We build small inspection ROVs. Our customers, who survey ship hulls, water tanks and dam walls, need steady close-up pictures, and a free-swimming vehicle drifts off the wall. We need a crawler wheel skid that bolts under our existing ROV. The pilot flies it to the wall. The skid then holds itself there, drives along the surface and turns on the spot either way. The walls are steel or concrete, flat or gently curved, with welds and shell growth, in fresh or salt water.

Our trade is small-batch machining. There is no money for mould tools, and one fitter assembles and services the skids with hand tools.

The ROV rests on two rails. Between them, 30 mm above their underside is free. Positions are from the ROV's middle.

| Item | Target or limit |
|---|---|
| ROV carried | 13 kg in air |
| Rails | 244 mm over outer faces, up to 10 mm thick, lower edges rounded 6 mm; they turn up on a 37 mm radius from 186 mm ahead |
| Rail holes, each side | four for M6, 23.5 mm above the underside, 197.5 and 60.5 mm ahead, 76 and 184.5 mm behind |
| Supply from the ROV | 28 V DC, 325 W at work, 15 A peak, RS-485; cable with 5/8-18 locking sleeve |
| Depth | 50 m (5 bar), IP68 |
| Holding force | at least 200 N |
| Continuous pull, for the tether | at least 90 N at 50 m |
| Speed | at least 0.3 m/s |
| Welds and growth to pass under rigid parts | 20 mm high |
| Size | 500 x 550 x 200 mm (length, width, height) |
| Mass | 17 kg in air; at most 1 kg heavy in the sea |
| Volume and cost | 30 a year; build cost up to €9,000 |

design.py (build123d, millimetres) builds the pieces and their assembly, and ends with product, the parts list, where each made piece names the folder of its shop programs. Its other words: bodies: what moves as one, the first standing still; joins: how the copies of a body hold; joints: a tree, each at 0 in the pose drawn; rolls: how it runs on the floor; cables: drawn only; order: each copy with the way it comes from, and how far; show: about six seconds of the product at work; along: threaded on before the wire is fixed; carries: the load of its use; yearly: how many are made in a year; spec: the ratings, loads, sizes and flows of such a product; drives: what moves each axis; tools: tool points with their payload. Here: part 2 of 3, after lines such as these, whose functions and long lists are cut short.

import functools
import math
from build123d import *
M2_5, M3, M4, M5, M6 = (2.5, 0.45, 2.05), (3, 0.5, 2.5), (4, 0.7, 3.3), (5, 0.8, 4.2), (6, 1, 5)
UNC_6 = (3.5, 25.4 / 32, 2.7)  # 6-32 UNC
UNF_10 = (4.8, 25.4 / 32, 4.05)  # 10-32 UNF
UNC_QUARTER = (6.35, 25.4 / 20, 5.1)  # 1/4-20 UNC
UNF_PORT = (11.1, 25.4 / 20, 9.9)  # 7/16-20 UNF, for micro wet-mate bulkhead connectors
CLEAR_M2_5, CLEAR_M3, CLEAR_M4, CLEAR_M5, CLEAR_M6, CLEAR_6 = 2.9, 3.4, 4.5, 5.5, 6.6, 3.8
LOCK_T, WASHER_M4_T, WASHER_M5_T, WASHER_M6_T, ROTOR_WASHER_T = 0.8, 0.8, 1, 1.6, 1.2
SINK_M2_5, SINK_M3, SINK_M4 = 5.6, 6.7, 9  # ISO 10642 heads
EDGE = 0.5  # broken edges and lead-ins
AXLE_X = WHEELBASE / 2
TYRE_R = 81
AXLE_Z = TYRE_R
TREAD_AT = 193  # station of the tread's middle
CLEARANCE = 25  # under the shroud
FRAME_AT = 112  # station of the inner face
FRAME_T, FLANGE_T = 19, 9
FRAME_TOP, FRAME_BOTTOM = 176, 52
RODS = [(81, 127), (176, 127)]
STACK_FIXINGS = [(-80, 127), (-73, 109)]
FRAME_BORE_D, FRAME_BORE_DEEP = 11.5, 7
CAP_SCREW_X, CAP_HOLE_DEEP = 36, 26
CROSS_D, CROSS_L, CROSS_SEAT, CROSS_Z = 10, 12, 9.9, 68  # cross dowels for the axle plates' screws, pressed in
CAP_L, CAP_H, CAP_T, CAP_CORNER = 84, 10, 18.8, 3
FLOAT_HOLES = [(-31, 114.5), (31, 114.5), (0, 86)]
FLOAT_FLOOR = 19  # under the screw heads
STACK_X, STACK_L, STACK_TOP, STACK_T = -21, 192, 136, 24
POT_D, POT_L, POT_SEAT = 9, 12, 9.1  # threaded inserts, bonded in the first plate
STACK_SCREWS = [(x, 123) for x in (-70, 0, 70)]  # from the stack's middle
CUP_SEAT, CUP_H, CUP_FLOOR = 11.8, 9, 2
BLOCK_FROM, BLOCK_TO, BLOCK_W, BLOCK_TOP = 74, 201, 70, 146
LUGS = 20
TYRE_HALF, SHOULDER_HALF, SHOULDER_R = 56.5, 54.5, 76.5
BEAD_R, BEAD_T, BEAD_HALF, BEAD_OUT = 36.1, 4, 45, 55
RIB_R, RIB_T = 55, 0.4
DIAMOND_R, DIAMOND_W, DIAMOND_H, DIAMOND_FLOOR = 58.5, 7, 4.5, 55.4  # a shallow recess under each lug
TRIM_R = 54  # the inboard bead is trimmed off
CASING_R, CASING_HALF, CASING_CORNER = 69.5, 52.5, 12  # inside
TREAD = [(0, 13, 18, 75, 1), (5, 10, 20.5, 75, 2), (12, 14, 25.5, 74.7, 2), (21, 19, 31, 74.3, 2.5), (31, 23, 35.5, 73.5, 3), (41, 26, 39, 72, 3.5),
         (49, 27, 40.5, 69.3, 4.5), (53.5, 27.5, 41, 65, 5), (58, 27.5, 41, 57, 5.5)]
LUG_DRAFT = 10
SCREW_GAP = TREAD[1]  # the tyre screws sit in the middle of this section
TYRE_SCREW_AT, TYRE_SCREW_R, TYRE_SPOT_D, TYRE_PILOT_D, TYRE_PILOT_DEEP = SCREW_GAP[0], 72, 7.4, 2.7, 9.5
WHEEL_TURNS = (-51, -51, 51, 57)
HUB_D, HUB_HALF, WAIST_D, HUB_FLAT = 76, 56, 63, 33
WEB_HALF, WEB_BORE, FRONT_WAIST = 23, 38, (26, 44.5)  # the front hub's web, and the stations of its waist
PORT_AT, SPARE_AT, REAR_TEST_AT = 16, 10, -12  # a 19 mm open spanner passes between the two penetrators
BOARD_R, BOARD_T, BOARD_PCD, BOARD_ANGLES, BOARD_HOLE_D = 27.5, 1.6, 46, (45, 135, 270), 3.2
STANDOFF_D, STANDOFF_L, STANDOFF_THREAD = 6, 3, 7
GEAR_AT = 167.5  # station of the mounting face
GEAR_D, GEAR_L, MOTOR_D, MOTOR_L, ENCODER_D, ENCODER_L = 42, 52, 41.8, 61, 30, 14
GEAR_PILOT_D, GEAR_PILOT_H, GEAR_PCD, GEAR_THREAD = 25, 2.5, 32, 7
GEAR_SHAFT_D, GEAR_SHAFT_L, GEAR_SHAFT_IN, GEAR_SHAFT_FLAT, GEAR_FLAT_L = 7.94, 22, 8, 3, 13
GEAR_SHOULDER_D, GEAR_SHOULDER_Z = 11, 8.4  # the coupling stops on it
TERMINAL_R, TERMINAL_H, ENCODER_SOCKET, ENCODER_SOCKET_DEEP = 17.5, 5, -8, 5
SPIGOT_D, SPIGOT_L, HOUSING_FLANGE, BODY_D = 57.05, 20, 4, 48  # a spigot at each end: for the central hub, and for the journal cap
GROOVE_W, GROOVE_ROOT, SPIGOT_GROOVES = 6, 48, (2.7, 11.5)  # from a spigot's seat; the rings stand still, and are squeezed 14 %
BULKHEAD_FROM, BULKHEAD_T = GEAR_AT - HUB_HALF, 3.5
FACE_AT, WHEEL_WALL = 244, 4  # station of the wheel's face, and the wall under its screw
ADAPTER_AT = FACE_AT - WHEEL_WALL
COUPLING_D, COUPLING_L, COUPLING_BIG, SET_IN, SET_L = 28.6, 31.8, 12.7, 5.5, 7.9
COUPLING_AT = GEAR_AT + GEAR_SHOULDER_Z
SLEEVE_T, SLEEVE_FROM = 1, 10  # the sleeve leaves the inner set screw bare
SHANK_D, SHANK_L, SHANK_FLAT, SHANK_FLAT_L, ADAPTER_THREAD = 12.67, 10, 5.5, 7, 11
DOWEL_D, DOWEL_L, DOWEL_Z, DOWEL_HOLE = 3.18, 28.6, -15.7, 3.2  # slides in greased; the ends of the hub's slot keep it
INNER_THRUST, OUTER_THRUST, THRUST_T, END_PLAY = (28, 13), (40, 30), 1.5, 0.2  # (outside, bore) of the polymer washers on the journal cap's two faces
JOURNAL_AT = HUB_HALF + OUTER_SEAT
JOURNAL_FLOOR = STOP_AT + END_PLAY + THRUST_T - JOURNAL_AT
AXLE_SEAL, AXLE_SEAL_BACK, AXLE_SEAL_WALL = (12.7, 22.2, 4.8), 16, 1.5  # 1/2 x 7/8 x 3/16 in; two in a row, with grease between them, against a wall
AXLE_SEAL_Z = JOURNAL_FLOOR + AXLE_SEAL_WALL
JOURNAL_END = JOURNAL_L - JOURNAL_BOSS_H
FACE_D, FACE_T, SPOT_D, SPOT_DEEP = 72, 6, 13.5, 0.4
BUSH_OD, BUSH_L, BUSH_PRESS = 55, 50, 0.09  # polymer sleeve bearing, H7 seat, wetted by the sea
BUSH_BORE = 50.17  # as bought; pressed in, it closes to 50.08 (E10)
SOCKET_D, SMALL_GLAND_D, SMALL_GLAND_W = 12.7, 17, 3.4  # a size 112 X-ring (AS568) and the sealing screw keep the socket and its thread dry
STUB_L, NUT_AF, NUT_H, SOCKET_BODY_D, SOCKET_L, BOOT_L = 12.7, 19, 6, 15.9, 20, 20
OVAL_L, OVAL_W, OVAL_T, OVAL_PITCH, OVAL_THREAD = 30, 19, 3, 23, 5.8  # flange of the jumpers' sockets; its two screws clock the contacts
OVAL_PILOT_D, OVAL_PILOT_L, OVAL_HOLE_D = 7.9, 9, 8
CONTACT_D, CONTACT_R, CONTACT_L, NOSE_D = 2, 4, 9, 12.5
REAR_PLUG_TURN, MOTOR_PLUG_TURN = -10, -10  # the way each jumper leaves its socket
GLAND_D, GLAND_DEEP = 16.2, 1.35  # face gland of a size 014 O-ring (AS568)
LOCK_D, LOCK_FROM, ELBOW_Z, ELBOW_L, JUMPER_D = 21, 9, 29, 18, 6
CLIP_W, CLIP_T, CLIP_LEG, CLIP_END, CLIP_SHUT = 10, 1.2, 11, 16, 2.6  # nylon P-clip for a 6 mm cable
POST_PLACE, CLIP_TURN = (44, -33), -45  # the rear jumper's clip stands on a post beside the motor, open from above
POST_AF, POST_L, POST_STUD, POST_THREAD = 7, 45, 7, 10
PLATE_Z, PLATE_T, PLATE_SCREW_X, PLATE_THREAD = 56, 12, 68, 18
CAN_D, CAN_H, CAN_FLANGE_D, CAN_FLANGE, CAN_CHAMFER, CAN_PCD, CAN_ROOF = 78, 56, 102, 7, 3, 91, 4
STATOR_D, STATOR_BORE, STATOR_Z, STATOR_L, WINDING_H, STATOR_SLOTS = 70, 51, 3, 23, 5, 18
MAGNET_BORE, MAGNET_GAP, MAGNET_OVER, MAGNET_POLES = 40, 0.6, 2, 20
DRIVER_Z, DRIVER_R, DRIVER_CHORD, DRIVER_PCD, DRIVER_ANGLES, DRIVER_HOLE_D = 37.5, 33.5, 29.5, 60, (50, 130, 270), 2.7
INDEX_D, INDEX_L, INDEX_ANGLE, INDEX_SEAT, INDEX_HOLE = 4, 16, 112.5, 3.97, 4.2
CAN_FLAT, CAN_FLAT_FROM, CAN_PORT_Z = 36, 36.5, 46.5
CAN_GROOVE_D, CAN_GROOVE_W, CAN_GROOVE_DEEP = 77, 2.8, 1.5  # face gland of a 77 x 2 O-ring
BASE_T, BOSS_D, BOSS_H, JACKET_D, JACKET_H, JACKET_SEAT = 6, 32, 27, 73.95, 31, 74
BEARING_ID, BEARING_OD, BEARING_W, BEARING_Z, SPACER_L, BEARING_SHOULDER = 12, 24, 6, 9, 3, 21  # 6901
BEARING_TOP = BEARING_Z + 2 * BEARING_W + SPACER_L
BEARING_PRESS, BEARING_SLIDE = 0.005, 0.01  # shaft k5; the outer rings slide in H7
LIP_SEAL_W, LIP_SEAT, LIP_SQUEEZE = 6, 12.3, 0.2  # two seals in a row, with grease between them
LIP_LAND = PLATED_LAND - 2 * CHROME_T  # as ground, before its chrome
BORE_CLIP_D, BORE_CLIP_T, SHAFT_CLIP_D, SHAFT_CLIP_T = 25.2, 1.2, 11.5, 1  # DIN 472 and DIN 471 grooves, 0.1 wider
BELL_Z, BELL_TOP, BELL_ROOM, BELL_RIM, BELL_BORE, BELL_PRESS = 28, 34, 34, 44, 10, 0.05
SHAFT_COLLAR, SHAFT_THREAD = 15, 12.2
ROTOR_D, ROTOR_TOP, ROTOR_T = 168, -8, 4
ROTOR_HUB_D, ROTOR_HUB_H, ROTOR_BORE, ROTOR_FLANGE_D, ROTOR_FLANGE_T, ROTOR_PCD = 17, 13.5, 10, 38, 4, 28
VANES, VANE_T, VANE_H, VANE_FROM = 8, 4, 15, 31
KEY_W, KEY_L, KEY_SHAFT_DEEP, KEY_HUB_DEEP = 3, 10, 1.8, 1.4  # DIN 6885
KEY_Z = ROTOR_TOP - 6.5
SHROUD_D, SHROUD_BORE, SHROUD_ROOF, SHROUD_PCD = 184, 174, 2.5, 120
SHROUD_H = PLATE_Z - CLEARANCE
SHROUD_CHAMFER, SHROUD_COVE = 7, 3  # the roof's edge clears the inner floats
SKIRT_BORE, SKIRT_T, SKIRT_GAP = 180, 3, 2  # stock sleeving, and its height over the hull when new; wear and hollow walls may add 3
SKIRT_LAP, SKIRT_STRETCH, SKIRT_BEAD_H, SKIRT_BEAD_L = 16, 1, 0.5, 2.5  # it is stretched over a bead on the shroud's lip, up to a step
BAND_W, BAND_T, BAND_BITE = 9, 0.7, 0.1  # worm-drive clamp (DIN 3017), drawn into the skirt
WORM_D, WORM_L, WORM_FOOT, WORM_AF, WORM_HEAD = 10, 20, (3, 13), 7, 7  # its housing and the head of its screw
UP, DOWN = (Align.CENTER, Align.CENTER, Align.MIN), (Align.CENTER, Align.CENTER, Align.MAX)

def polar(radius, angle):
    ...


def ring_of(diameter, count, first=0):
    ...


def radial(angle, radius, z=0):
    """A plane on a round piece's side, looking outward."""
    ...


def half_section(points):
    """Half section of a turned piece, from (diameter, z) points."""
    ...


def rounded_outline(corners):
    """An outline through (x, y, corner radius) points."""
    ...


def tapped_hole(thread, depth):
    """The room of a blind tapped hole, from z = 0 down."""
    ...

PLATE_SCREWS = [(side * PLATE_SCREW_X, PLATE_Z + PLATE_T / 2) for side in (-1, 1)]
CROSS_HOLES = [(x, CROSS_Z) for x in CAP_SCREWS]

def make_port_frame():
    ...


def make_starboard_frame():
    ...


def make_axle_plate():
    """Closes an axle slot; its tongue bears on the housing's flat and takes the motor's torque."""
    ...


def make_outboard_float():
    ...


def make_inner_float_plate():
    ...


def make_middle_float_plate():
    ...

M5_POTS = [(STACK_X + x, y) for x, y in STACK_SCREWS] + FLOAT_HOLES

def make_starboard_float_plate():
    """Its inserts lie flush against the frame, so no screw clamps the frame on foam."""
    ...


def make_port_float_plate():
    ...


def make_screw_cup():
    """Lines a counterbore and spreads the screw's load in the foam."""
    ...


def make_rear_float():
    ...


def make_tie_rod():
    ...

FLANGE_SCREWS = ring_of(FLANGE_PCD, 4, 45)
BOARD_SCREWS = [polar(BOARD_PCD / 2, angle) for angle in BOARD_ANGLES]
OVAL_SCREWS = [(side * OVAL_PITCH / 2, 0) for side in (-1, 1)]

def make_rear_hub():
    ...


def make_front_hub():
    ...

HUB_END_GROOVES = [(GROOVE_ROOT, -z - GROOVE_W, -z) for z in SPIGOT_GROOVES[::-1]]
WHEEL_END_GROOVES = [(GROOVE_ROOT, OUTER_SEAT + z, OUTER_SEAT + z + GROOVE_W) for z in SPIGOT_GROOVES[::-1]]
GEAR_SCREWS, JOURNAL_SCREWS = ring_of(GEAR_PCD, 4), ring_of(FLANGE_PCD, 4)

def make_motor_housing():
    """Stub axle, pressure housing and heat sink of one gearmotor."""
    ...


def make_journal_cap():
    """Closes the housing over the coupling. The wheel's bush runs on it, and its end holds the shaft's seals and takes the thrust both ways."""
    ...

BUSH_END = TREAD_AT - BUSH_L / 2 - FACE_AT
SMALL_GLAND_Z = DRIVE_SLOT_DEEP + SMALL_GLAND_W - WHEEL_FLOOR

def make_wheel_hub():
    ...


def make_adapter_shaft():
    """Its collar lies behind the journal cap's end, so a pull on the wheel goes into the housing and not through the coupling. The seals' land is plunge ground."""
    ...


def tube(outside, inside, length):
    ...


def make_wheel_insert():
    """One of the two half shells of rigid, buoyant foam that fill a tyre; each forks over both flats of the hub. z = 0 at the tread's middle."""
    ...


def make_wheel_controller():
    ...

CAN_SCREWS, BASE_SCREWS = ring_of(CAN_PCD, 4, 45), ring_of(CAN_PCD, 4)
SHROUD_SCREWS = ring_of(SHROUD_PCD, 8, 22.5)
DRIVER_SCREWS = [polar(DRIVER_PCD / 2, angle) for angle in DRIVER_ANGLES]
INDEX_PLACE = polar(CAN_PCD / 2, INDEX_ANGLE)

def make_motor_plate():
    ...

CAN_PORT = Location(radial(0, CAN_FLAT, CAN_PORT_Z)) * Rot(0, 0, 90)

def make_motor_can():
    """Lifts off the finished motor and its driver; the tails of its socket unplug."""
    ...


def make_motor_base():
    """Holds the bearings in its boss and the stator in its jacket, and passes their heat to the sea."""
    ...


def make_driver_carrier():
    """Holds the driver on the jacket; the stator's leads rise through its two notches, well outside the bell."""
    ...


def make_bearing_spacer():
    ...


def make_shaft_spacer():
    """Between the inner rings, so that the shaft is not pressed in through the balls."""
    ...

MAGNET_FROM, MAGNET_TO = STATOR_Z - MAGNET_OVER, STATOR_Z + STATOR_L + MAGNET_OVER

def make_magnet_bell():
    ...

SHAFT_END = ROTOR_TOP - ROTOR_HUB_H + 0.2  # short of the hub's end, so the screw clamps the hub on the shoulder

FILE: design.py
SHAFT_LONG_END = [(ROTOR_BORE - 1, SHAFT_END), (ROTOR_BORE - 0.03, SHAFT_END + EDGE), (ROTOR_BORE - 0.03, ROTOR_TOP), (LIP_LAND - 0.6, ROTOR_TOP), (LIP_LAND, ROTOR_TOP + 1),
                  (LIP_LAND, BEARING_Z - SHAFT_CLIP_T), (BEARING_ID + BEARING_PRESS, BEARING_Z - EDGE), (BEARING_ID + BEARING_PRESS, BEARING_TOP), (SHAFT_COLLAR, BEARING_TOP)]
SHAFT_SHORT_END = [(BELL_BORE - 0.5, BELL_TOP), (BELL_BORE + BELL_PRESS, BELL_TOP - 0.8), (BELL_BORE + BELL_PRESS, BELL_Z), (SHAFT_COLLAR, BELL_Z)]
SHAFT_GROOVE = (SHAFT_CLIP_D, BEARING_Z - SHAFT_CLIP_T - 0.1, BEARING_Z)


def make_impeller_shaft():
    """The seals' land is plunge ground under size, so it has no lead, then hard chromed to size and polished. The seats of the bearings and of the bell are ground too."""
    with BuildPart() as shaft:
        revolve(half_section([(0, SHAFT_END), *SHAFT_LONG_END, *SHAFT_SHORT_END[::-1], (0, BELL_TOP)]))
        with Locations((0, 0, SHAFT_GROOVE[1])):
            add(tube(SHAFT_COLLAR, SHAFT_CLIP_D, SHAFT_GROOVE[2] - SHAFT_GROOVE[1]), mode=Mode.SUBTRACT)
        with Locations(Plane((0, 0, SHAFT_END), z_dir=(0, 0, -1))):
            add(tapped_hole(UNC_6, SHAFT_THREAD), mode=Mode.SUBTRACT)
        with BuildSketch(radial(0, ROTOR_BORE / 2 - KEY_SHAFT_DEEP, KEY_Z)):
            SlotOverall(KEY_L, KEY_W)
        extrude(amount=KEY_W, mode=Mode.SUBTRACT)
    return shaft.part


VANE_TO = ROTOR_D / 2 - 1
ROTOR_SCREWS = ring_of(ROTOR_PCD, 4, 45)
ROTOR_FLANGE_Z = -ROTOR_T - ROTOR_FLANGE_T
ROTOR_SPIGOT = [(ROTOR_HUB_D - 1, 0), (ROTOR_HUB_D - 0.05, -EDGE), (ROTOR_HUB_D - 0.05, -ROTOR_T), (ROTOR_FLANGE_D - 2 * EDGE, -ROTOR_T), (ROTOR_FLANGE_D, -ROTOR_T - EDGE)]
ROTOR_BOSS = [(ROTOR_HUB_D - 2 * EDGE, -ROTOR_HUB_H), (ROTOR_HUB_D, EDGE - ROTOR_HUB_H), (ROTOR_HUB_D, ROTOR_FLANGE_Z), (ROTOR_FLANGE_D - 2 * EDGE, ROTOR_FLANGE_Z),
              (ROTOR_FLANGE_D, ROTOR_FLANGE_Z + EDGE)]
ROTOR_HUB_BORE = [(ROTOR_BORE + 0.6, 0), (ROTOR_BORE, -0.3), (ROTOR_BORE, -ROTOR_HUB_H)]


def make_rotor_hub():
    """Takes the key in steel, and drives the rotor plate, which lies on its flange, by four screws; z = 0 at the shaft's shoulder."""
    with BuildPart() as hub:
        revolve(half_section(ROTOR_SPIGOT + ROTOR_BOSS[::-1] + ROTOR_HUB_BORE[::-1]))
        Box(ROTOR_BORE / 2 + KEY_HUB_DEEP, KEY_W, ROTOR_HUB_H, align=(Align.MIN, Align.CENTER, Align.MAX), mode=Mode.SUBTRACT)
        with Locations(*ROTOR_SCREWS):
            Hole(M3[0] / 2)
    return hub.part


def make_rotor_plate():
    """Backplate with upright radial vanes round an open centre; z = 0 at its back."""
    with BuildPart() as rotor:
        Cylinder(ROTOR_D / 2, ROTOR_T, align=DOWN)
        with BuildSketch():
            with PolarLocations((VANE_FROM + VANE_TO) / 2, VANES):
                SlotOverall(VANE_TO - VANE_FROM, VANE_T)
        extrude(amount=-ROTOR_T - VANE_H)
        Hole(ROTOR_HUB_D / 2)
        with Locations(*ROTOR_SCREWS):
            CounterSinkHole(CLEAR_M3 / 2, SINK_M3 / 2, counter_sink_angle=90)
    return rotor.part


SHROUD_HOLE, SKIRT_SEAT_D = CAN_FLANGE_D + 0.4, SKIRT_BORE + SKIRT_STRETCH
SKIRT_BEAD_D, SKIRT_D = SKIRT_SEAT_D + 2 * SKIRT_BEAD_H, SKIRT_BORE + 2 * SKIRT_T
SKIRT_TOP, SKIRT_L = SKIRT_LAP - SHROUD_H, SKIRT_LAP + CLEARANCE - SKIRT_GAP
SHROUD_OUTSIDE = [(SHROUD_D - 2 * SHROUD_CHAMFER, 0), (SHROUD_D, -SHROUD_CHAMFER)]
SHROUD_LIP = [(SKIRT_BEAD_D - 2, -SHROUD_H), (SKIRT_BEAD_D, 1 - SHROUD_H), (SKIRT_BEAD_D, SKIRT_TOP), (SHROUD_D, SKIRT_TOP)]
SHROUD_INSIDE = [(SHROUD_BORE + 2, -SHROUD_H), (SHROUD_BORE, 1 - SHROUD_H), (SHROUD_BORE, -SHROUD_ROOF - SHROUD_COVE), (SHROUD_BORE - 2 * SHROUD_COVE, -SHROUD_ROOF),
                 (SHROUD_HOLE, -SHROUD_ROOF)]
SKIRT_SEAT = (SKIRT_SEAT_D, SKIRT_BEAD_L - SHROUD_H, SKIRT_TOP)


def make_shroud():
    with BuildPart() as shroud:
        revolve(half_section([(SHROUD_HOLE, 0), *SHROUD_OUTSIDE, *SHROUD_LIP[::-1], *SHROUD_INSIDE]))
        with Locations((0, 0, SKIRT_SEAT[1])):
            add(tube(SHROUD_D, SKIRT_SEAT_D, SKIRT_LAP - SKIRT_BEAD_L), mode=Mode.SUBTRACT)  # the skirt's seat, behind the bead
        with Locations(*[Plane((x, y, -SHROUD_ROOF), z_dir=(0, 0, -1)) for x, y in SHROUD_SCREWS]):
            CounterSinkHole(CLEAR_M2_5 / 2, SINK_M2_5 / 2, counter_sink_angle=90)
    return shroud.part


def make_skirt():
    """Neoprene sleeve, 65 Shore A. It keeps the swirl in under the shroud, and folds over welds and fouling; z = 0 at its top."""
    with BuildPart() as skirt:
        Cylinder(SKIRT_D / 2, SKIRT_L, align=DOWN)
        Hole(SKIRT_BORE / 2)
    return skirt.part


def make_impeller_driver():
    with BuildPart() as board:
        Cylinder(DRIVER_R, BOARD_T, align=UP)
        Box(2 * DRIVER_CHORD, 2 * DRIVER_R + 1, BOARD_T, align=UP, mode=Mode.INTERSECT)  # the stator's leads pass its two chords
        with Locations(*DRIVER_SCREWS):
            Hole(DRIVER_HOLE_D / 2)
    return board.part


# ================================================================ Bought parts

def gap_angle(section, side):
    """Where a section of the first gap lies; the two halves of the tread are staggered by half a lug."""
    return (sum(SCREW_GAP[1:3]) - sum(section[1:3])) / 2 + (0 if side > 0 else 180 / LUGS)


def tread_gap(side):
    """The gap between two lugs, from the tread's middle out over one shoulder."""
    with BuildPart() as gap:
        for section in TREAD:
            across, first, second, floor, corner = section
            rim = TYRE_R * math.tan(math.radians(second - first) / 2) + 0.5
            foot = rim - (TYRE_R + 2 - floor) * math.tan(math.radians(LUG_DRAFT))
            plane = Plane((0, 0, side * across), x_dir=(*polar(1, gap_angle(section, side)), 0), z_dir=(0, 0, 1))
            add(plane * rounded_outline([(floor, -foot, corner), (TYRE_R + 2, -rim, 0), (TYRE_R + 2, rim, 0), (floor, foot, corner)]))
        loft()
    return gap.part


@functools.cache
def make_port_tyre():
    """Chevron tyre; z = 0 at the tread's middle."""
    with BuildPart() as tyre:
        with BuildSketch(Plane.XZ):
            with BuildLine():
                Polyline((RIB_R - RIB_T, TYRE_HALF - RIB_T), (BEAD_R + 2, BEAD_OUT), (BEAD_R, BEAD_OUT - 2), (BEAD_R, BEAD_HALF), (BEAD_R + BEAD_T, BEAD_HALF),
                         (BEAD_R + BEAD_T, CASING_HALF), (CASING_R - CASING_CORNER, CASING_HALF))
                ThreePointArc((RIB_R - RIB_T, TYRE_HALF - RIB_T), (RIB_R, TYRE_HALF), (RIB_R + RIB_T, TYRE_HALF - RIB_T))
                Line((RIB_R + RIB_T, TYRE_HALF - RIB_T), (SHOULDER_R, SHOULDER_HALF))
                RadiusArc((CASING_R - CASING_CORNER, CASING_HALF), (CASING_R, CASING_HALF - CASING_CORNER), CASING_CORNER)
                mirror(about=Plane.XZ)
                ThreePointArc((SHOULDER_R, SHOULDER_HALF), (TYRE_R, 0), (SHOULDER_R, -SHOULDER_HALF))
                Line((CASING_R, CASING_HALF - CASING_CORNER), (CASING_R, CASING_CORNER - CASING_HALF))
            make_face()
        revolve()
        Cylinder(TRIM_R, TYRE_HALF, align=DOWN, mode=Mode.SUBTRACT)
        for side in (1, -1):
            with BuildSketch(Plane.XY.offset(side * DIAMOND_FLOOR)):
                with PolarLocations(DIAMOND_R, LUGS, gap_angle(TREAD[-1], side) + 180 / LUGS):
                    Polygon((DIAMOND_H / 2, 0), (0, DIAMOND_W / 2), (-DIAMOND_H / 2, 0), (0, -DIAMOND_W / 2), align=None)
            extrude(amount=side * 2, mode=Mode.SUBTRACT)
        with PolarLocations(0, LUGS):
            add([tread_gap(1), tread_gap(-1)], mode=Mode.SUBTRACT)
        with Locations(*[radial(angle, TYRE_SCREW_R, TYRE_SCREW_AT) for angle in (0, 180)]):
            Cylinder(1.8, TYRE_SCREW_R - CASING_R + 1, align=DOWN, mode=Mode.SUBTRACT)  # for the tyre screws
            Cylinder(TYRE_SPOT_D / 2, TYRE_R - TYRE_SCREW_R, align=UP, mode=Mode.SUBTRACT)
    return tyre.part


def make_starboard_tyre():
    with BuildPart() as tyre:
        mirror(make_port_tyre(), about=Plane.XZ)
    return tyre.part


def make_gearhead():
    with BuildPart() as gearhead:
        Cylinder(GEAR_D / 2, GEAR_L, align=DOWN)
        chamfer(gearhead.edges().filter_by(GeomType.CIRCLE), EDGE)
        with Locations((0, 0, -10), (0, 0, 4 - GEAR_L)):
            add(tube(GEAR_D, GEAR_D - 0.8, 0.5), mode=Mode.SUBTRACT)  # joints of the ring gear
        Cylinder(GEAR_PILOT_D / 2, GEAR_PILOT_H, align=UP)
        Cylinder(GEAR_SHAFT_D / 2 + 0.05, 2 * GEAR_SHAFT_IN, mode=Mode.SUBTRACT)
        with Locations(*GEAR_SCREWS):
            Cylinder(UNC_6[0] / 2, GEAR_THREAD, align=DOWN, mode=Mode.SUBTRACT)
    return gearhead.part


def make_motor():
    with BuildPart() as motor:
        Cylinder(MOTOR_D / 2, MOTOR_L, align=DOWN)
        chamfer(motor.edges().sort_by(Axis.Z)[0], 1)
        with Locations((TERMINAL_R, 0, -MOTOR_L), (-TERMINAL_R, 0, -MOTOR_L)):
            Box(0.5, 3, TERMINAL_H, align=DOWN)
    return motor.part


def make_encoder():
    with BuildPart() as encoder:
        Cylinder(ENCODER_D / 2, ENCODER_L, align=DOWN)
        fillet(encoder.edges().sort_by(Axis.Z)[0], 2)
        with Locations((0, ENCODER_SOCKET, -ENCODER_L)):
            Box(10, 4.5, ENCODER_SOCKET_DEEP, align=UP, mode=Mode.SUBTRACT)  # keyed four-way socket
    return encoder.part


def make_gear_shaft():
    with BuildPart() as shaft:
        with Locations((0, 0, GEAR_SHAFT_L)):
            Cylinder(GEAR_SHAFT_D / 2, GEAR_SHAFT_L + GEAR_SHAFT_IN, align=DOWN)
        chamfer(shaft.edges().sort_by(Axis.Z)[-1], EDGE)
        with Locations((0, 0, GEAR_SHOULDER_Z)):
            Cylinder(GEAR_SHOULDER_D / 2, GEAR_SHOULDER_Z - GEAR_PILOT_H - EDGE, align=DOWN)
        with Locations((0, GEAR_SHAFT_FLAT, GEAR_SHAFT_L)):
            Box(GEAR_SHAFT_D, GEAR_SHAFT_D, GEAR_FLAT_L, align=(Align.CENTER, Align.MIN, Align.MAX), mode=Mode.SUBTRACT)
    return shaft.part


def make_coupling():
    """Helical beam coupling; z = 0 at its small bore."""
    lead, turns = 3.5, 3
    with BuildPart() as turn:
        with BuildLine() as path:
            Helix(lead, lead, COUPLING_D / 3)
        with BuildSketch(Plane.XZ):
            with Locations((COUPLING_D / 3, 0)):
                Rectangle(COUPLING_D / 2.5, 0.7)
        sweep(path=path.line, is_frenet=True)
    with BuildPart() as coupling:
        Cylinder(COUPLING_D / 2, COUPLING_L, align=UP)
        with Locations((0, 0, COUPLING_L)):
            CounterBoreHole((GEAR_SHAFT_D + 0.02) / 2, COUPLING_BIG / 2, COUPLING_L - 2 * SET_IN)
        chamfer([e for e in coupling.edges().filter_by(GeomType.CIRCLE) if e.arc_center.Z < 1 or e.arc_center.Z > COUPLING_L - 1], EDGE)
        for k in range(turns):
            with Locations((0, 0, (COUPLING_L - turns * lead) / 2 + k * lead)):
                add(turn.part, mode=Mode.SUBTRACT)
        with Locations(radial(90, 0, SET_IN), radial(90, 0, COUPLING_L - SET_IN)):
            Cylinder(UNC_QUARTER[0] / 2, COUPLING_D, align=UP, mode=Mode.SUBTRACT)
    return coupling.part


def make_bush():
    with BuildPart() as bush:
        add(tube(BUSH_OD + BUSH_PRESS, BUSH_BORE, BUSH_L))
        chamfer(bush.edges().filter_by(GeomType.CIRCLE), EDGE)
    return bush.part


def make_dowel(d, length):
    with BuildPart() as dowel:
        Cylinder(d / 2, length, align=UP)
        chamfer(dowel.edges().filter_by(GeomType.CIRCLE), d / 10)
    return dowel.part

def make_x_ring(bore, cord):
    with BuildPart() as ring:
        with BuildSketch(Plane.XZ) as section:
            with Locations(((bore + cord) / 2, 0)):
                RectangleRounded(cord, cord, 0.19 * cord)
                with PolarLocations(0.7 * cord, 4):
                    Circle(0.31 * cord, mode=Mode.SUBTRACT)
        revolve(section.sketch)
    return ring.part


def make_o_ring(bore, cord):
    with BuildPart() as ring:
        Torus((bore + cord) / 2, cord / 2)
    return ring.part


def connector_stub():
    """Threaded stub and hexagon, with the gland of its O-ring; z = 0 at the seat."""
    with BuildPart() as stub:
        with BuildSketch():
            RegularPolygon(NUT_AF / 2, 6, major_radius=False, rotation=30)
        extrude(amount=NUT_H)
        add(tube(GLAND_D, UNF_PORT[0], GLAND_DEEP), mode=Mode.SUBTRACT)
        Cylinder(UNF_PORT[0] / 2, STUB_L, align=DOWN)
        chamfer(stub.edges().sort_by(Axis.Z)[0], 0.8)
    return stub.part


def connector_flange():
    """Oval flange and pilot, with the gland of its O-ring; z = 0 at the seat."""
    with BuildPart() as flange:
        with BuildSketch():
            SlotOverall(OVAL_L, OVAL_W)
        extrude(amount=OVAL_T)
        add(tube(GLAND_D, UNF_PORT[0], GLAND_DEEP), mode=Mode.SUBTRACT)
        with Locations(*OVAL_SCREWS):
            Hole(CLEAR_M3 / 2)
        Cylinder(OVAL_PILOT_D / 2, OVAL_PILOT_L, align=DOWN)
        chamfer(flange.edges().sort_by(Axis.Z)[0], EDGE)
    return flange.part


def contacts(count, turn=0, play=0):
    """A ring of pins, or the room for them, and the guide pin beside the middle; from z = 0 down."""
    with BuildPart() as pins:
        with Locations(*ring_of(2 * CONTACT_R, count, 45 - turn), polar(1, -turn)):
            Cylinder((CONTACT_D + play) / 2, CONTACT_L, align=DOWN)
    return pins.part


def make_socket(foot, count, male):
    """An inlet has pins, sunk in its body, so that the live plug that feeds it has none."""
    with BuildPart() as socket:
        add(foot)
        with Locations((0, 0, OVAL_T)):
            Cylinder(SOCKET_BODY_D / 2, SOCKET_L - OVAL_T, align=UP)
        with Locations((0, 0, SOCKET_L)):
            if male:
                Hole(NOSE_D / 2, CONTACT_L)
                add(contacts(count))
            else:
                add(contacts(count, play=0.1), mode=Mode.SUBTRACT)
    return socket.part


def make_penetrator():
    with BuildPart() as penetrator:
        add(connector_stub())
        with Locations((0, 0, NUT_H)):
            Cone(7.5, 5, BOOT_L - NUT_H, align=UP)
    return penetrator.part


def make_elbow_plug(turn, male):
    """Right-angle plug with its locking sleeve; z = 0 at its socket's seat, the cable leaves along +x."""
    with BuildPart() as plug:
        with Locations((0, 0, LOCK_FROM)):
            Cylinder(LOCK_D / 2, SOCKET_L + 2 - LOCK_FROM, align=UP)
            with PolarLocations(LOCK_D / 2 + 0.4, 12):
                Hole(1)
            Cylinder(SOCKET_BODY_D / 2, SOCKET_L - LOCK_FROM, align=UP, mode=Mode.SUBTRACT)
        with Locations((0, 0, SOCKET_L)):
            Cylinder(SOCKET_BODY_D / 2, ELBOW_Z + 8 - SOCKET_L, align=UP)
        fillet(plug.edges().sort_by(Axis.Z)[-1], 1.5)
        with Locations(radial(0, 0, ELBOW_Z)):
            Cone(6, 4.5, ELBOW_L, align=UP)
        with Locations((0, 0, SOCKET_L)):
            if male:
                add(contacts(4, turn))
            else:
                Cylinder((NOSE_D - 0.2) / 2, CONTACT_L, align=DOWN)
                add(contacts(4, turn, 0.1), mode=Mode.SUBTRACT)
    return plug.part


def make_cable_clip():
    """The cable runs along y, the screw stands at +x."""
    loop, bend, upper = (JUMPER_D + CLIP_T) / 2, 1 + CLIP_T / 2, CLIP_SHUT - CLIP_T / 2  # to the middle of the band
    centre = loop + CLIP_T / 2
    fall = math.degrees(math.asin((centre - upper - bend) / (loop + bend)))
    knee = polar(loop + bend, fall)[0]
    with BuildPart() as clip:
        with BuildLine(Plane.XZ) as path:
            Line((CLIP_END, CLIP_T / 2), (0, CLIP_T / 2))
            CenterArc((0, centre), loop, -90, -270 - fall)
            CenterArc((knee, upper + bend), bend, 180 - fall, 90 + fall)
            Line((knee, upper), (CLIP_END, upper))
        with BuildSketch(Plane((CLIP_END, 0, CLIP_T / 2), x_dir=(0, 1, 0), z_dir=(-1, 0, 0))):
            Rectangle(CLIP_W, CLIP_T)
        sweep(path=path.line)
        with Locations((CLIP_LEG, 0)):
            Hole(2.2)
        fillet(clip.edges().filter_by(Axis.Z).group_by(Axis.X)[-1], 0.4 * CLIP_W)
    return clip.part


def make_skirt_clamp():
    """Worm-drive band; z = 0 at its middle, the screw lies along y."""
    inside = SKIRT_D / 2 - BAND_BITE
    worm = Plane.XZ.shift_origin((inside + BAND_T + WORM_D / 2, 0, 0))
    with BuildPart() as clamp:
        Cylinder(inside + BAND_T, BAND_W)
        with Locations((inside, 0)):
            Box(WORM_FOOT[0], WORM_L, WORM_FOOT[1], align=(Align.MIN, Align.CENTER, Align.CENTER))
        with Locations(worm):
            Cylinder(WORM_D / 2, WORM_L)
        with BuildSketch(worm.offset(WORM_L / 2)):
            RegularPolygon(WORM_AF / 2, 6, major_radius=False)
        extrude(amount=WORM_HEAD)
        Hole(inside)
    return clamp.part


def make_clip_post():
    """Hexagon standoff; z = 0 at its seat, the stud points down."""
    with BuildPart() as post:
        with BuildSketch():
            RegularPolygon(POST_AF / 2, 6, major_radius=False)
        extrude(amount=POST_L)
        add(screw_shank(M4[0], POST_STUD))
        with Locations((0, 0, POST_L)):
            Hole(M4[0] / 2, POST_THREAD)
    return post.part


def make_cross_dowel():
    """Barrel nut; its thread runs along y, and its slot at -z shows which way."""
    with BuildPart() as dowel:
        Cylinder(CROSS_D / 2, CROSS_L)
        chamfer(dowel.edges().filter_by(GeomType.CIRCLE), EDGE)
        Cylinder(M5[0] / 2, 2 * CROSS_D, rotation=(90, 0, 0), mode=Mode.SUBTRACT)
        with Locations((0, 0, -CROSS_L / 2)):
            Box(1.5, 2 * CROSS_D, 3, mode=Mode.SUBTRACT)
    return dowel.part


def make_float_insert(size):
    """Knurled, with two grooves that key the resin; z = 0 at its face."""
    with BuildPart() as insert:
        Cylinder(POT_D / 2, POT_L, align=DOWN)
        chamfer(insert.edges().sort_by(Axis.Z)[0], EDGE)
        with Locations((0, 0, -4.5), (0, 0, -8.5)):
            add(tube(POT_D, POT_D - 1.5, 1.5), mode=Mode.SUBTRACT)
        Hole(size[0] / 2)
    return insert.part


WINDING_OUT, WINDING_IN = STATOR_D / 2 - 2, STATOR_BORE / 2 + 1.3
WINDING_R = (WINDING_OUT + WINDING_IN) / 2


def make_stator_stack():
    with BuildPart() as stack:
        add(tube(STATOR_D, STATOR_BORE, STATOR_L))
        with PolarLocations(STATOR_BORE / 2, STATOR_SLOTS):
            Box(2.4, 1.2, STATOR_L, align=UP, mode=Mode.SUBTRACT)
    return stack.part


def make_stator_windings():
    with BuildPart() as windings:
        with Locations((0, 0, -WINDING_H), (0, 0, STATOR_L)):
            add(tube(2 * WINDING_OUT, 2 * WINDING_IN, WINDING_H))
        ends = windings.edges().filter_by(GeomType.CIRCLE).group_by(Axis.Z)
        chamfer(ends[0] + ends[-1], 1.5)
        with Locations((0, 0, -WINDING_H), (0, 0, STATOR_L + WINDING_H)):
            with PolarLocations(WINDING_R, STATOR_SLOTS):
                Box(8, 1, 7.5, mode=Mode.SUBTRACT)  # between the coils
    return windings.part


def make_hall_board():
    """Half ring on the windings, with three Hall sensors that reach down to the magnets."""
    with BuildPart() as board:
        with Locations((0, 0, STATOR_L + WINDING_H)):
            add(tube(2 * WINDING_R + 4, STATOR_BORE + 0.8, 1.2))
            Box(STATOR_D, STATOR_D, 9, align=(Align.MAX, Align.CENTER, Align.CENTER), mode=Mode.SUBTRACT)
        with Locations((0, 0, STATOR_L + 0.2)):
            with PolarLocations(STATOR_BORE / 2 + 0.65, 3, -12, 36):
                Box(1, 2.8, WINDING_H + 0.6, align=UP)
    return board.part


def make_magnet_ring():
    outer = STATOR_BORE / 2 - MAGNET_GAP
    with BuildPart() as ring:
        add(tube(2 * outer, MAGNET_BORE, MAGNET_TO - MAGNET_FROM))
        chamfer(ring.edges().filter_by(GeomType.CIRCLE).sort_by(SortBy.RADIUS)[:2], EDGE)
        with PolarLocations(outer, MAGNET_POLES):
            Box(5, 0.5, MAGNET_TO - MAGNET_FROM, align=UP, mode=Mode.SUBTRACT)
    return ring.part


def make_bearing_ring(outside, inside):
    with BuildPart() as ring:
        add(tube(outside, inside, BEARING_W))
        chamfer([e for e in ring.edges().filter_by(GeomType.CIRCLE) if round(2 * e.radius, 1) in (BEARING_ID, BEARING_OD)], 0.3)
    return ring.part


def make_lip_seal(shaft, outside, width):
    """z = 0 at the dry side; the sprung lip faces the water."""
    inside, room = shaft - LIP_SQUEEZE, outside - shaft + 2 * LIP_SQUEEZE
    section = [(0.93, 0), (1, 0.1), (1, 0.9), (0.93, 1), (0.76, 1), (0.72, 0.95), (0.72, 0.28), (0.35, 0.28), (0.3, 0.42), (0.45, 0.6), (0.45, 0.85), (0.27, 0.95),
               (0, 0.72), (0.24, 0.28), (0.26, 0)]
    with BuildPart() as seal:
        revolve(half_section([(inside + a * room, b * width) for a, b in section]))
    return seal.part


def make_shaft_circlip():
    inner = SHAFT_CLIP_D / 2
    with BuildPart() as clip:
        with BuildSketch():
            with Locations((0, 0.36)):
                Circle(inner + 1.44)
            with Locations((0, -0.6 * inner)):
                Rectangle(10.1, inner + 3.3, align=(Align.CENTER, Align.MAX))
            Circle(inner + 3.3, mode=Mode.INTERSECT)
            Circle(inner, mode=Mode.SUBTRACT)
            Rectangle(3.3, 3 * inner, align=(Align.CENTER, Align.MAX), mode=Mode.SUBTRACT)
            with Locations((-3.35, -6.55), (3.35, -6.55)):
                Circle(0.85, mode=Mode.SUBTRACT)
        extrude(amount=SHAFT_CLIP_T)
    return clip.part


def make_bore_circlip(groove, thickness, width, lug, hole, gap):
    """DIN 472, sprung into its groove; it thins toward its lugs, at -y."""
    outer, reach = groove / 2, groove / 2 - lug / 2 - 0.1
    spread = math.degrees(math.asin((gap + lug) / 2 / reach))
    with BuildPart() as clip:
        with BuildSketch():
            Circle(outer)
            with Locations((0, -0.2 * width)):
                Circle(outer - 0.8 * width, mode=Mode.SUBTRACT)
            Rectangle(gap + lug, 2 * outer, align=(Align.CENTER, Align.MAX), mode=Mode.SUBTRACT)
            with Locations(polar(reach, 270 - spread), polar(reach, 270 + spread)):
                Circle(lug / 2)
                Circle(hole / 2, mode=Mode.SUBTRACT)
        extrude(amount=thickness)
    return clip.part


def make_key():
    with BuildPart() as key:
        with BuildSketch():
            SlotOverall(KEY_L, KEY_W)
        extrude(amount=KEY_W)
    return key.part


def hex_key_socket(across, depth):
    with BuildPart() as socket:
        with BuildSketch():
            RegularPolygon(across / 2, 6, major_radius=False)
        extrude(amount=-depth)
    return socket.part


def screw_shank(d, length):
    with BuildPart() as shank:
        Cylinder(d / 2, length, align=DOWN)
        chamfer(shank.edges().sort_by(Axis.Z)[0], 0.12 * d)
    return shank.part


def make_cap_screw(d, length, head, key):
    with BuildPart() as screw:
        Cylinder(head / 2, d, align=UP)
        chamfer(screw.edges().sort_by(Axis.Z)[-1], 0.08 * d)
        add(screw_shank(d, length))
        with Locations((0, 0, d)):
            add(hex_key_socket(key, 0.55 * d), mode=Mode.SUBTRACT)
    return screw.part


def make_pan_screw(d, length, head, height):
    with BuildPart() as screw:
        Cylinder(head / 2, height, align=UP)
        fillet(screw.edges().sort_by(Axis.Z)[-1], 0.6 * height)
        add(screw_shank(d, length))
        with BuildSketch(Plane.XZ, Plane.YZ):
            Polygon((-0.1 * d, 0.3 * height), (0.1 * d, 0.3 * height), (0.52 * d, height), (-0.52 * d, height), align=None)  # cross recess
        extrude(amount=0.09 * d, both=True, mode=Mode.SUBTRACT)
    return screw.part


def make_button_screw(d, length, head, height, key):
    with BuildPart() as screw:
        with BuildSketch(Plane.XZ):
            with BuildLine():
                Polyline((0.4 * d, height), (0, height), (0, 0), (head / 2, 0), (head / 2, 0.15 * height))
                RadiusArc((0.4 * d, height), (head / 2, 0.15 * height), d)
            make_face()
        revolve()
        add(screw_shank(d, length))
        with Locations((0, 0, height)):
            add(hex_key_socket(key, 0.65 * height), mode=Mode.SUBTRACT)
    return screw.part


def make_countersunk_screw(d, length, head, key):
    with BuildPart() as screw:
        Cone(d / 2, head / 2, (head - d) / 2, align=DOWN)
        add(screw_shank(d, length))
        add(hex_key_socket(key, 0.44 * d), mode=Mode.SUBTRACT)
    return screw.part


def make_set_screw():
    with BuildPart() as screw:
        add(screw_shank(UNC_QUARTER[0], SET_L))
        add(hex_key_socket(3.2, 3.5), mode=Mode.SUBTRACT)
    return screw.part


def make_lock_washer():
    with BuildPart() as washer:
        add(tube(6.35, 3.6, LOCK_T))
        Box(6.35, 0.4, 2, align=(Align.MIN, Align.CENTER, Align.CENTER), mode=Mode.SUBTRACT)
    return washer.part


# ================================================================ Places

PORT, STARBOARD = -1, 1


def outboard(side, x=0, station=0, z=0):
    """On one side of the skid: z points outboard, y up."""
    return Location(Plane((x, side * station, z), x_dir=(-side, 0, 0), z_dir=(0, side, 0)))


def on_frame(side, place, station):
    return outboard(side, place[0], station, place[1])


def in_stack(side, layer):
    """A plate of an inner float, counted from the frame: z points inboard."""
    return outboard(-side, STACK_X, layer * STACK_T - FRAME_AT)


def along(z):
    return Pos(0, 0, z)


FLIP = Rot(180, 0, 0)
SIDES = (PORT, STARBOARD)
CORNERS = [(end * AXLE_X, side) for end in (-1, 1) for side in SIDES]
ENDS = [outboard(side, x, 0, AXLE_Z) for x, side in CORNERS]  # front port, front starboard, rear port, rear starboard
WHEELS = [end * Rot(0, 0, turn) for end, turn in zip(ENDS, WHEEL_TURNS)]
FRONT_HUB, REAR_HUB = ENDS[0], ENDS[3]
SUCTION = along(PLATE_Z) * Rot(0, 0, 180)  # its socket faces forward, where the plug has room to come off
DRIVER = SUCTION * Rot(0, 0, 90)
STATOR = DRIVER * along(STATOR_Z)
ROV_PORT = FRONT_HUB * Location(radial(90, HUB_FLAT))
FRONT_PORTS = [FRONT_HUB * Location(radial(0, HUB_FLAT, z)) for z in (PORT_AT, -PORT_AT)]  # to the rear axle, to the suction motor
REAR_PORT, SPARE_PORT = REAR_HUB * Location(radial(0, HUB_FLAT)), REAR_HUB * Location(radial(180, HUB_FLAT, SPARE_AT))
MOTOR_PORT = SUCTION * CAN_PORT
TEST_PORTS = [FRONT_HUB * Location(radial(180, HUB_FLAT)), REAR_HUB * Location(radial(180, HUB_FLAT, REAR_TEST_AT)), SUCTION * Location(radial(180, CAN_FLAT, CAN_PORT_Z))]
REAR_PLUG, MOTOR_PLUG = REAR_PORT * Rot(0, 0, REAR_PLUG_TURN), MOTOR_PORT * Rot(0, 0, MOTOR_PLUG_TURN)
JOURNALS = [end * along(JOURNAL_AT) for end in ENDS]
STANDOFFS = [end * Pos(x, y, WEB_HALF) for end in ENDS[:2] for x, y in BOARD_SCREWS]
GEAR_FIXINGS = [end * Pos(x, y, GEAR_AT + BULKHEAD_T) for end in ENDS for x, y in GEAR_SCREWS]
STACK_CUPS = [in_stack(side, 2) * Pos(x, y, STACK_T - CUP_H) for side in SIDES for x, y in STACK_SCREWS]
FRAME_FIXINGS = [on_frame(side, place, FRAME_AT + FRAME_T - FRAME_BORE_DEEP) for side in SIDES for place in STACK_FIXINGS + RODS]
FLOAT_FIXINGS = [on_frame(side, place, FRAME_AT + FRAME_T + FLOAT_FLOOR) for side in SIDES for place in FLOAT_HOLES]
CAP_FIXINGS = [Pos(x + k * CAP_SCREW_X, side * (FRAME_AT + FRAME_T / 2), FRAME_BOTTOM - CAP_H) * FLIP for x, side in CORNERS for k in (-1, 1)]
PLATE_FIXINGS = [on_frame(side, place, FRAME_AT + FRAME_T) for side in SIDES for place in PLATE_SCREWS]
CAN_FIXINGS = [SUCTION * Pos(x, y, PLATE_T) for x, y in CAN_SCREWS]
POST = Pos(*POST_PLACE, PLATE_Z + PLATE_T)
CLIP = POST * along(POST_L) * Rot(0, 0, CLIP_TURN) * Pos(-CLIP_LEG, 0)
CLIP_FIXING = CLIP * Pos(CLIP_LEG, 0, CLIP_SHUT)
BEARINGS = [SUCTION * along(z) for z in (BEARING_Z, BEARING_TOP - BEARING_W)]
ROTOR_FIXING = SUCTION * along(ROTOR_TOP - ROTOR_HUB_H) * FLIP

if __name__ == "__main__":
    housing, wheel_hub, adapter, insert = make_motor_housing(), make_wheel_hub(), make_adapter_shaft(), make_wheel_insert()
    axle_plate, outboard_float, rod, cup, controller = make_axle_plate(), make_outboard_float(), make_tie_rod(), make_screw_cup(), make_wheel_controller()
    inner_plate, middle_plate = make_inner_float_plate(), make_middle_float_plate()
    port_tyre, starboard_tyre = make_port_tyre(), make_starboard_tyre()
    gearhead, motor, encoder, gear_shaft = make_gearhead(), make_motor(), make_encoder(), make_gear_shaft()
    coupling, bush, dowel, set_screw = make_coupling(), make_bush(), make_dowel(DOWEL_D, DOWEL_L), make_set_screw()
    sleeve, inner_thrust, outer_thrust = tube(COUPLING_D + 2 * SLEEVE_T, COUPLING_D + 0.04, COUPLING_L - SLEEVE_FROM), tube(*INNER_THRUST, THRUST_T), tube(*OUTER_THRUST, THRUST_T)
    large_ring, small_ring, port_ring = make_x_ring(46.99, 5.33), make_x_ring(12.37, 2.62), make_o_ring(12.42, 1.78)
    penetrator, standoff, socket_screw = make_penetrator(), tube(STANDOFF_D, BOARD_HOLE_D, STANDOFF_L), make_cap_screw(3, 8, 5.5, 2.5)
    journal_cap, axle_seal, lip_seal = make_journal_cap(), make_lip_seal(*AXLE_SEAL), make_lip_seal(BEARING_ID, BEARING_OD, LIP_SEAL_W)
    cross_dowel, insert_m5, insert_m4 = make_cross_dowel(), make_float_insert(M5), make_float_insert(M4)
    outer_ring, inner_ring = make_bearing_ring(BEARING_OD, 16), make_bearing_ring(15.8, BEARING_ID)
    axle_screw, lock_washer = make_cap_screw(UNC_6[0], 9.5, 5.7, 2.8), make_lock_washer()
    washer_m4, washer_m5, washer_m6, float_washer = tube(9, 4.3, WASHER_M4_T), tube(10, 5.3, WASHER_M5_T), tube(12, 6.4, WASHER_M6_T), tube(12, 5.3, WASHER_M5_T)
    frame_screw, can_screw = make_cap_screw(4, 25, 7, 3), make_cap_screw(4, 12, 7, 3)
    float_screw, stack_screw, cap_screw = make_cap_screw(5, 50, 8.5, 4), make_cap_screw(5, 60, 8.5, 4), make_cap_screw(5, 35, 8.5, 4)
    plate_screw, board_screw, driver_screw = make_button_screw(6, 35, 10.5, 3.3, 4), make_pan_screw(3, 10, 5.6, 2.4), make_pan_screw(2.5, 6, 5, 2.1)
    wheel_screw, test_screw, tyre_screw = make_pan_screw(UNC_QUARTER[0], 12.7, 12, 4.2), make_pan_screw(UNF_10[0], 9.5, 9.5, 3.4), make_pan_screw(3.5, 9.5, 7, 2.6)
    base_screw, hub_screw, shroud_screw = make_countersunk_screw(4, 12, SINK_M4, 2.5), make_countersunk_screw(3, 8, SINK_M3, 2), make_countersunk_screw(2.5, 6, SINK_M2_5, 1.5)

    assembly = Compound(children=[
        outboard(PORT, 0, FRAME_AT) * make_port_frame(),  # Port frame-1
        outboard(PORT, 0, -FRAME_AT) * make_starboard_frame(),  # Starboard frame-1
        *[end * along(FRAME_AT + (FRAME_T - CAP_T) / 2) * axle_plate for end in ENDS],  # Axle plate
        *[outboard(side, 0, FRAME_AT + FRAME_T) * outboard_float for side in SIDES],  # Outboard float
        in_stack(PORT, 0) * make_port_float_plate(),  # Port float plate-1
        in_stack(STARBOARD, 0) * make_starboard_float_plate(),  # Starboard float plate-1
        *[on_frame(side, place, FRAME_AT) * insert_m5 for side in SIDES for place in M5_POTS],  # Float insert M5
        *[on_frame(side, place, FRAME_AT) * insert_m4 for side in SIDES for place in STACK_FIXINGS],  # Float insert M4
        *[in_stack(side, 1) * middle_plate for side in SIDES],  # Middle float plate
        *[in_stack(side, 2) * inner_plate for side in SIDES],  # Inner float plate
        *[place * cup for place in STACK_CUPS],  # Screw cup
        *[place * along(CUP_FLOOR) * stack_screw for place in STACK_CUPS],  # Stack screw
        outboard(PORT, 0, -BLOCK_W / 2) * make_rear_float(),  # Rear float-1
        *[on_frame(PORT, place, 0) * rod for place in RODS],  # Tie rod
        *[place * washer_m4 for place in FRAME_FIXINGS + CAN_FIXINGS + [CLIP_FIXING]],  # Washer M4
        *[place * along(WASHER_M4_T) * frame_screw for place in FRAME_FIXINGS],  # Frame screw
        *[place * washer_m5 for place in CAP_FIXINGS],  # Washer M5
        *[place * float_washer for place in FLOAT_FIXINGS],  # Float washer
        *[place * along(WASHER_M5_T) * float_screw for place in FLOAT_FIXINGS],  # Float screw
        *[on_frame(side, place, FRAME_AT + FRAME_T / 2) * cross_dowel for side in SIDES for place in CROSS_HOLES],  # Cross dowel
        *[place * along(WASHER_M5_T) * cap_screw for place in CAP_FIXINGS],  # Axle plate screw
        *[place * washer_m6 for place in PLATE_FIXINGS],  # Washer M6
        *[place * along(WASHER_M6_T) * plate_screw for place in PLATE_FIXINGS],  # Motor plate screw

        FRONT_HUB * make_front_hub(),  # Front hub-1
        REAR_HUB * make_rear_hub(),  # Rear hub-1
        *[end * along(HUB_HALF) * housing for end in ENDS],  # Motor housing
        *[end * Pos(x, y, HUB_HALF + HOUSING_FLANGE) * axle_screw for end in ENDS for x, y in FLANGE_SCREWS],  # Flange screw
        *[end * along(HUB_HALF + z + GROOVE_W / 2) * large_ring for end in ENDS for _, z, _ in HUB_END_GROOVES + WHEEL_END_GROOVES],  # Large X-ring
        *[place * journal_cap for place in JOURNALS],  # Journal cap
        *[place * Pos(x, y, HOUSING_FLANGE) * axle_screw for place in JOURNALS for x, y in JOURNAL_SCREWS],  # Journal cap screw
        *[place * along(AXLE_SEAL_Z + k * AXLE_SEAL[2]) * axle_seal for place in JOURNALS for k in (0, 1)],  # Axle seal
        *[place * along(JOURNAL_FLOOR - THRUST_T) * inner_thrust for place in JOURNALS],  # Inner thrust washer
        *[place * along(JOURNAL_END) * outer_thrust for place in JOURNALS],  # Outer thrust washer
        *[end * along(GEAR_AT) * gearhead for end in ENDS[:2]],  # Front gearhead
        *[end * along(GEAR_AT - GEAR_L) * motor for end in ENDS[:2]],  # Front motor
        *[end * along(GEAR_AT - GEAR_L - MOTOR_L) * encoder for end in ENDS[:2]],  # Encoder
        *[wheel * along(GEAR_AT) * gear_shaft for wheel in WHEELS[:2]],  # Front output shaft
        *[end * along(GEAR_AT) * gearhead for end in ENDS[2:]],  # Rear gearhead
        *[end * along(GEAR_AT - GEAR_L) * motor for end in ENDS[2:]],  # Rear motor
        *[wheel * along(GEAR_AT) * gear_shaft for wheel in WHEELS[2:]],  # Rear output shaft
        *[place * lock_washer for place in GEAR_FIXINGS + [ROTOR_FIXING * along(ROTOR_WASHER_T)]],  # Lock washer
        *[place * along(LOCK_T) * axle_screw for place in GEAR_FIXINGS],  # Gearhead screw
        *[place * standoff for place in STANDOFFS],  # Standoff
        *[end * along(WEB_HALF + STANDOFF_L) * controller for end in ENDS[:2]],  # Wheel controller
        *[place * along(STANDOFF_L + BOARD_T) * board_screw for place in STANDOFFS],  # Controller screw
        ROV_PORT * make_socket(connector_stub(), 8, male=True),  # ROV connector-1
        *[place * penetrator for place in FRONT_PORTS],  # Penetrator
        REAR_PORT * make_socket(connector_flange(), 4, male=False),  # Jumper socket-1
        REAR_PLUG * make_elbow_plug(REAR_PLUG_TURN, male=True),  # Jumper plug-1
        MOTOR_PORT * make_socket(connector_flange(), 4, male=True),  # Motor socket-1
        MOTOR_PLUG * make_elbow_plug(MOTOR_PLUG_TURN, male=False),  # Motor plug-1
        *[place * Pos(x, y, OVAL_T) * socket_screw for place in (REAR_PORT, MOTOR_PORT) for x, y in OVAL_SCREWS],  # Socket screw
        POST * make_clip_post(),  # Clip post-1
        CLIP * make_cable_clip(),  # Cable clip-1
        CLIP_FIXING * along(WASHER_M4_T) * make_pan_screw(4, 10, 8, 3.1),  # Clip screw-1
        SPARE_PORT * connector_stub(),  # Blanking plug-1
        *[place * along(GLAND_DEEP / 2) * port_ring for place in (ROV_PORT, *FRONT_PORTS, REAR_PORT, SPARE_PORT, MOTOR_PORT)],  # Port O-ring
        *[place * test_screw for place in TEST_PORTS],  # Test port screw

        *[wheel * along(COUPLING_AT) * coupling for wheel in WHEELS],  # Coupling
        *[wheel * along(COUPLING_AT + SLEEVE_FROM) * sleeve for wheel in WHEELS],  # Coupling sleeve
        *[wheel * Location(radial(90, flat + SET_L, COUPLING_AT + z)) * set_screw for wheel in WHEELS
          for flat, z in ((GEAR_SHAFT_FLAT, SET_IN), (SHANK_FLAT, COUPLING_L - SET_IN))],  # Set screw
        *[wheel * along(ADAPTER_AT) * adapter for wheel in WHEELS],  # Adapter shaft
        *[wheel * Location(radial(90, -DOWEL_L / 2, ADAPTER_AT + DOWEL_Z)) * dowel for wheel in WHEELS],  # Dowel
        *[wheel * along(FACE_AT + SMALL_GLAND_Z - SMALL_GLAND_W / 2) * small_ring for wheel in WHEELS],  # Small X-ring
        *[wheel * along(FACE_AT) * wheel_hub for wheel in WHEELS],  # Wheel hub
        *[wheel * along(FACE_AT + BUSH_END) * bush for wheel in WHEELS],  # Bush
        *[wheel * along(TREAD_AT) * Rot(0, 0, turn) * insert for wheel in WHEELS for turn in (0, 180)],  # Wheel insert
        *[wheel * along(TREAD_AT) * port_tyre for wheel in WHEELS[0::2]],  # Port tyre
        *[wheel * along(TREAD_AT) * starboard_tyre for wheel in WHEELS[1::2]],  # Starboard tyre
        *[wheel * Location(radial(angle, TYRE_SCREW_R, TREAD_AT + TYRE_SCREW_AT)) * tyre_screw for wheel in WHEELS for angle in (0, 180)],  # Tyre screw
        *[wheel * along(FACE_AT - SPOT_DEEP) * wheel_screw for wheel in WHEELS],  # Wheel screw

        SUCTION * make_motor_plate(),  # Motor plate-1
        SUCTION * make_motor_can(),  # Motor can-1
        SUCTION * make_motor_base(),  # Motor base-1

        SUCTION * Pos(*INDEX_PLACE, -BASE_T) * make_dowel(INDEX_D, INDEX_L),  # Index pin-1
        SUCTION * along(CAN_GROOVE_DEEP / 2) * make_o_ring(CAN_GROOVE_D, 2),  # Base O-ring-1
        *[SUCTION * Pos(x, y, -BASE_T) * FLIP * base_screw for x, y in BASE_SCREWS],  # Base screw
        *[place * along(WASHER_M4_T) * can_screw for place in CAN_FIXINGS],  # Can screw
        STATOR * make_stator_stack(),  # Stator-1
        STATOR * make_stator_windings(),  # Stator windings-1
        STATOR * make_hall_board(),  # Hall sensors-1
        SUCTION * along(MAGNET_FROM) * make_magnet_ring(),  # Magnet ring-1
        SUCTION * make_magnet_bell(),  # Magnet bell-1
        SUCTION * make_impeller_shaft(),  # Impeller shaft-1
        *[place * outer_ring for place in BEARINGS],  # Bearing outer ring
        *[place * inner_ring for place in BEARINGS],  # Bearing inner ring
        SUCTION * along(BEARING_Z + BEARING_W) * make_bearing_spacer(),  # Bearing spacer-1
        SUCTION * along(BEARING_Z + BEARING_W) * make_shaft_spacer(),  # Shaft spacer-1
        SUCTION * along(BEARING_TOP) * make_bore_circlip(BORE_CLIP_D, BORE_CLIP_T, 2.6, 4.4, 2, 4.6),  # Bore circlip-1
        SUCTION * along(BEARING_Z - SHAFT_CLIP_T) * make_shaft_circlip(),  # Shaft circlip-1
        *[SUCTION * along(LIP_SEAT - BASE_T - k * LIP_SEAL_W) * FLIP * lip_seal for k in (0, 1)],  # Lip seal
        DRIVER * make_driver_carrier(),  # Driver carrier-1
        DRIVER * along(DRIVER_Z) * make_impeller_driver(),  # Impeller driver-1
        *[DRIVER * Pos(x, y, DRIVER_Z + BOARD_T) * driver_screw for x, y in DRIVER_SCREWS],  # Driver screw
        SUCTION * along(ROTOR_TOP) * make_rotor_plate(),  # Rotor plate-1
        SUCTION * along(ROTOR_TOP) * make_rotor_hub(),  # Rotor hub-1
        *[SUCTION * Pos(x, y, ROTOR_TOP) * hub_screw for x, y in ROTOR_SCREWS],  # Rotor hub screw
        SUCTION * Location(radial(0, ROTOR_BORE / 2 - KEY_SHAFT_DEEP, KEY_Z)) * make_key(),  # Rotor key-1
        ROTOR_FIXING * tube(15.9, 3.9, ROTOR_WASHER_T),  # Rotor washer-1
        ROTOR_FIXING * along(ROTOR_WASHER_T + LOCK_T) * make_pan_screw(UNC_6[0], 12.7, 6.9, 2.6),  # Rotor screw-1
        SUCTION * make_shroud(),  # Shroud-1
        SUCTION * along(SKIRT_TOP) * make_skirt(),  # Skirt-1
        SUCTION * along(SKIRT_TOP - SKIRT_LAP / 2) * Rot(0, 0, 270) * make_skirt_clamp(),  # Skirt clamp-1
        *[SUCTION * Pos(x, y, -SHROUD_ROOF) * FLIP * shroud_screw for x, y in SHROUD_SCREWS],  # Shroud screw
    ])


# ================================================================ Product

def made(folder, material, finish):
    return {"folder": folder, "material": material, "finish": finish}


def bought(name, material, finish, grams, *threads):
    return {"bought": name, "material": material, "finish": finish, "grams": grams} | ({"threads": list(threads)} if threads else {})


def standard(name):
    return {"bought": name, "material": "stainless steel 316", "finish": "stainless steel"}


def thread(male, size, start, end):
    return {"male": male, "d": size[0], "pitch": round(size[1], 3), "from": list(start), "to": list(end)}


def inch_screw(name, size, length, grams, material="stainless steel 316"):
    return bought(name, material, "stainless steel", grams, thread(True, size, (0, 0, 0), (0, 0, -length)))


ALUMINIUM, ANODISED, STAINLESS, ACETAL = "aluminium 6061-T6", "#171314 anodised", "stainless steel 316", "acetal (POM)"
DRY_STAINLESS = "stainless steel 304"  # only inside the housings
FRONT_DRIVE = "planetary gear motor 42 mm, 84:1, brushed 24 V, 40 rpm, 2.54 N m, optical encoder"
REAR_DRIVE = "planetary gear motor 42 mm, 84:1, brushed 24 V, 40 rpm, 2.54 N m"
SUCTION_DRIVE = "frameless brushless motor kit 70 x 23, wound for 28 V, 1.55 N m at 9.3 A, Hall sensors, thermistor, short leads"
GEAR_THREADS = [thread(False, UNC_6, (x, y, 0), (x, y, -GEAR_THREAD)) for x, y in GEAR_SCREWS]
STUB_THREAD = thread(True, UNF_PORT, (0, 0, 0), (0, 0, -STUB_L))
LOCKING = (SOCKET_BODY_D, 25.4 / 18)  # 5/8-18 UNF
SOCKET_THREAD, SLEEVE_THREAD = [thread(male, LOCKING, (0, 0, LOCK_FROM), (0, 0, SOCKET_L)) for male in (True, False)]

PIECES = {
    "Port frame": made("port_frame", "HDPE", "#1d1c1b plastic"),
    "Starboard frame": made("starboard_frame", "HDPE", "#1d1c1b plastic"),
    "Axle plate": made("axle_plate", ACETAL, "black plastic"),
    # Floats: rigid polyurethane of 190 kg/m3, and of 240 in the wheels
    # The skid weighs 15.4 kg and displaces 14.2 l; the 0.8 kg left in the sea takes the place of the ballast that comes off the ROV.
    "Outboard float": made("outboard_float", "foam", "#45443f paint"),
    "Rear float": made("rear_float", "foam", "#4a4640 paint"),
    "Wheel insert": made("wheel_insert", "foam", "#d8c58c plastic"),
    "Port float plate": made("port_float_plate", "foam", "#222221 paint"),
    "Starboard float plate": made("starboard_float_plate", "foam", "#222221 paint"),
    "Middle float plate": made("middle_float_plate", "foam", "#222221 paint"),
    "Inner float plate": made("inner_float_plate", "foam", "#222221 paint"),
    "Screw cup": made("screw_cup", "phosphor bronze", "#b89a55 bronze"),  # brass would lose its zinc in the sea
    "Tie rod": made("tie_rod", ALUMINIUM, ANODISED),
    "Front hub": made("front_hub", ALUMINIUM, ANODISED),
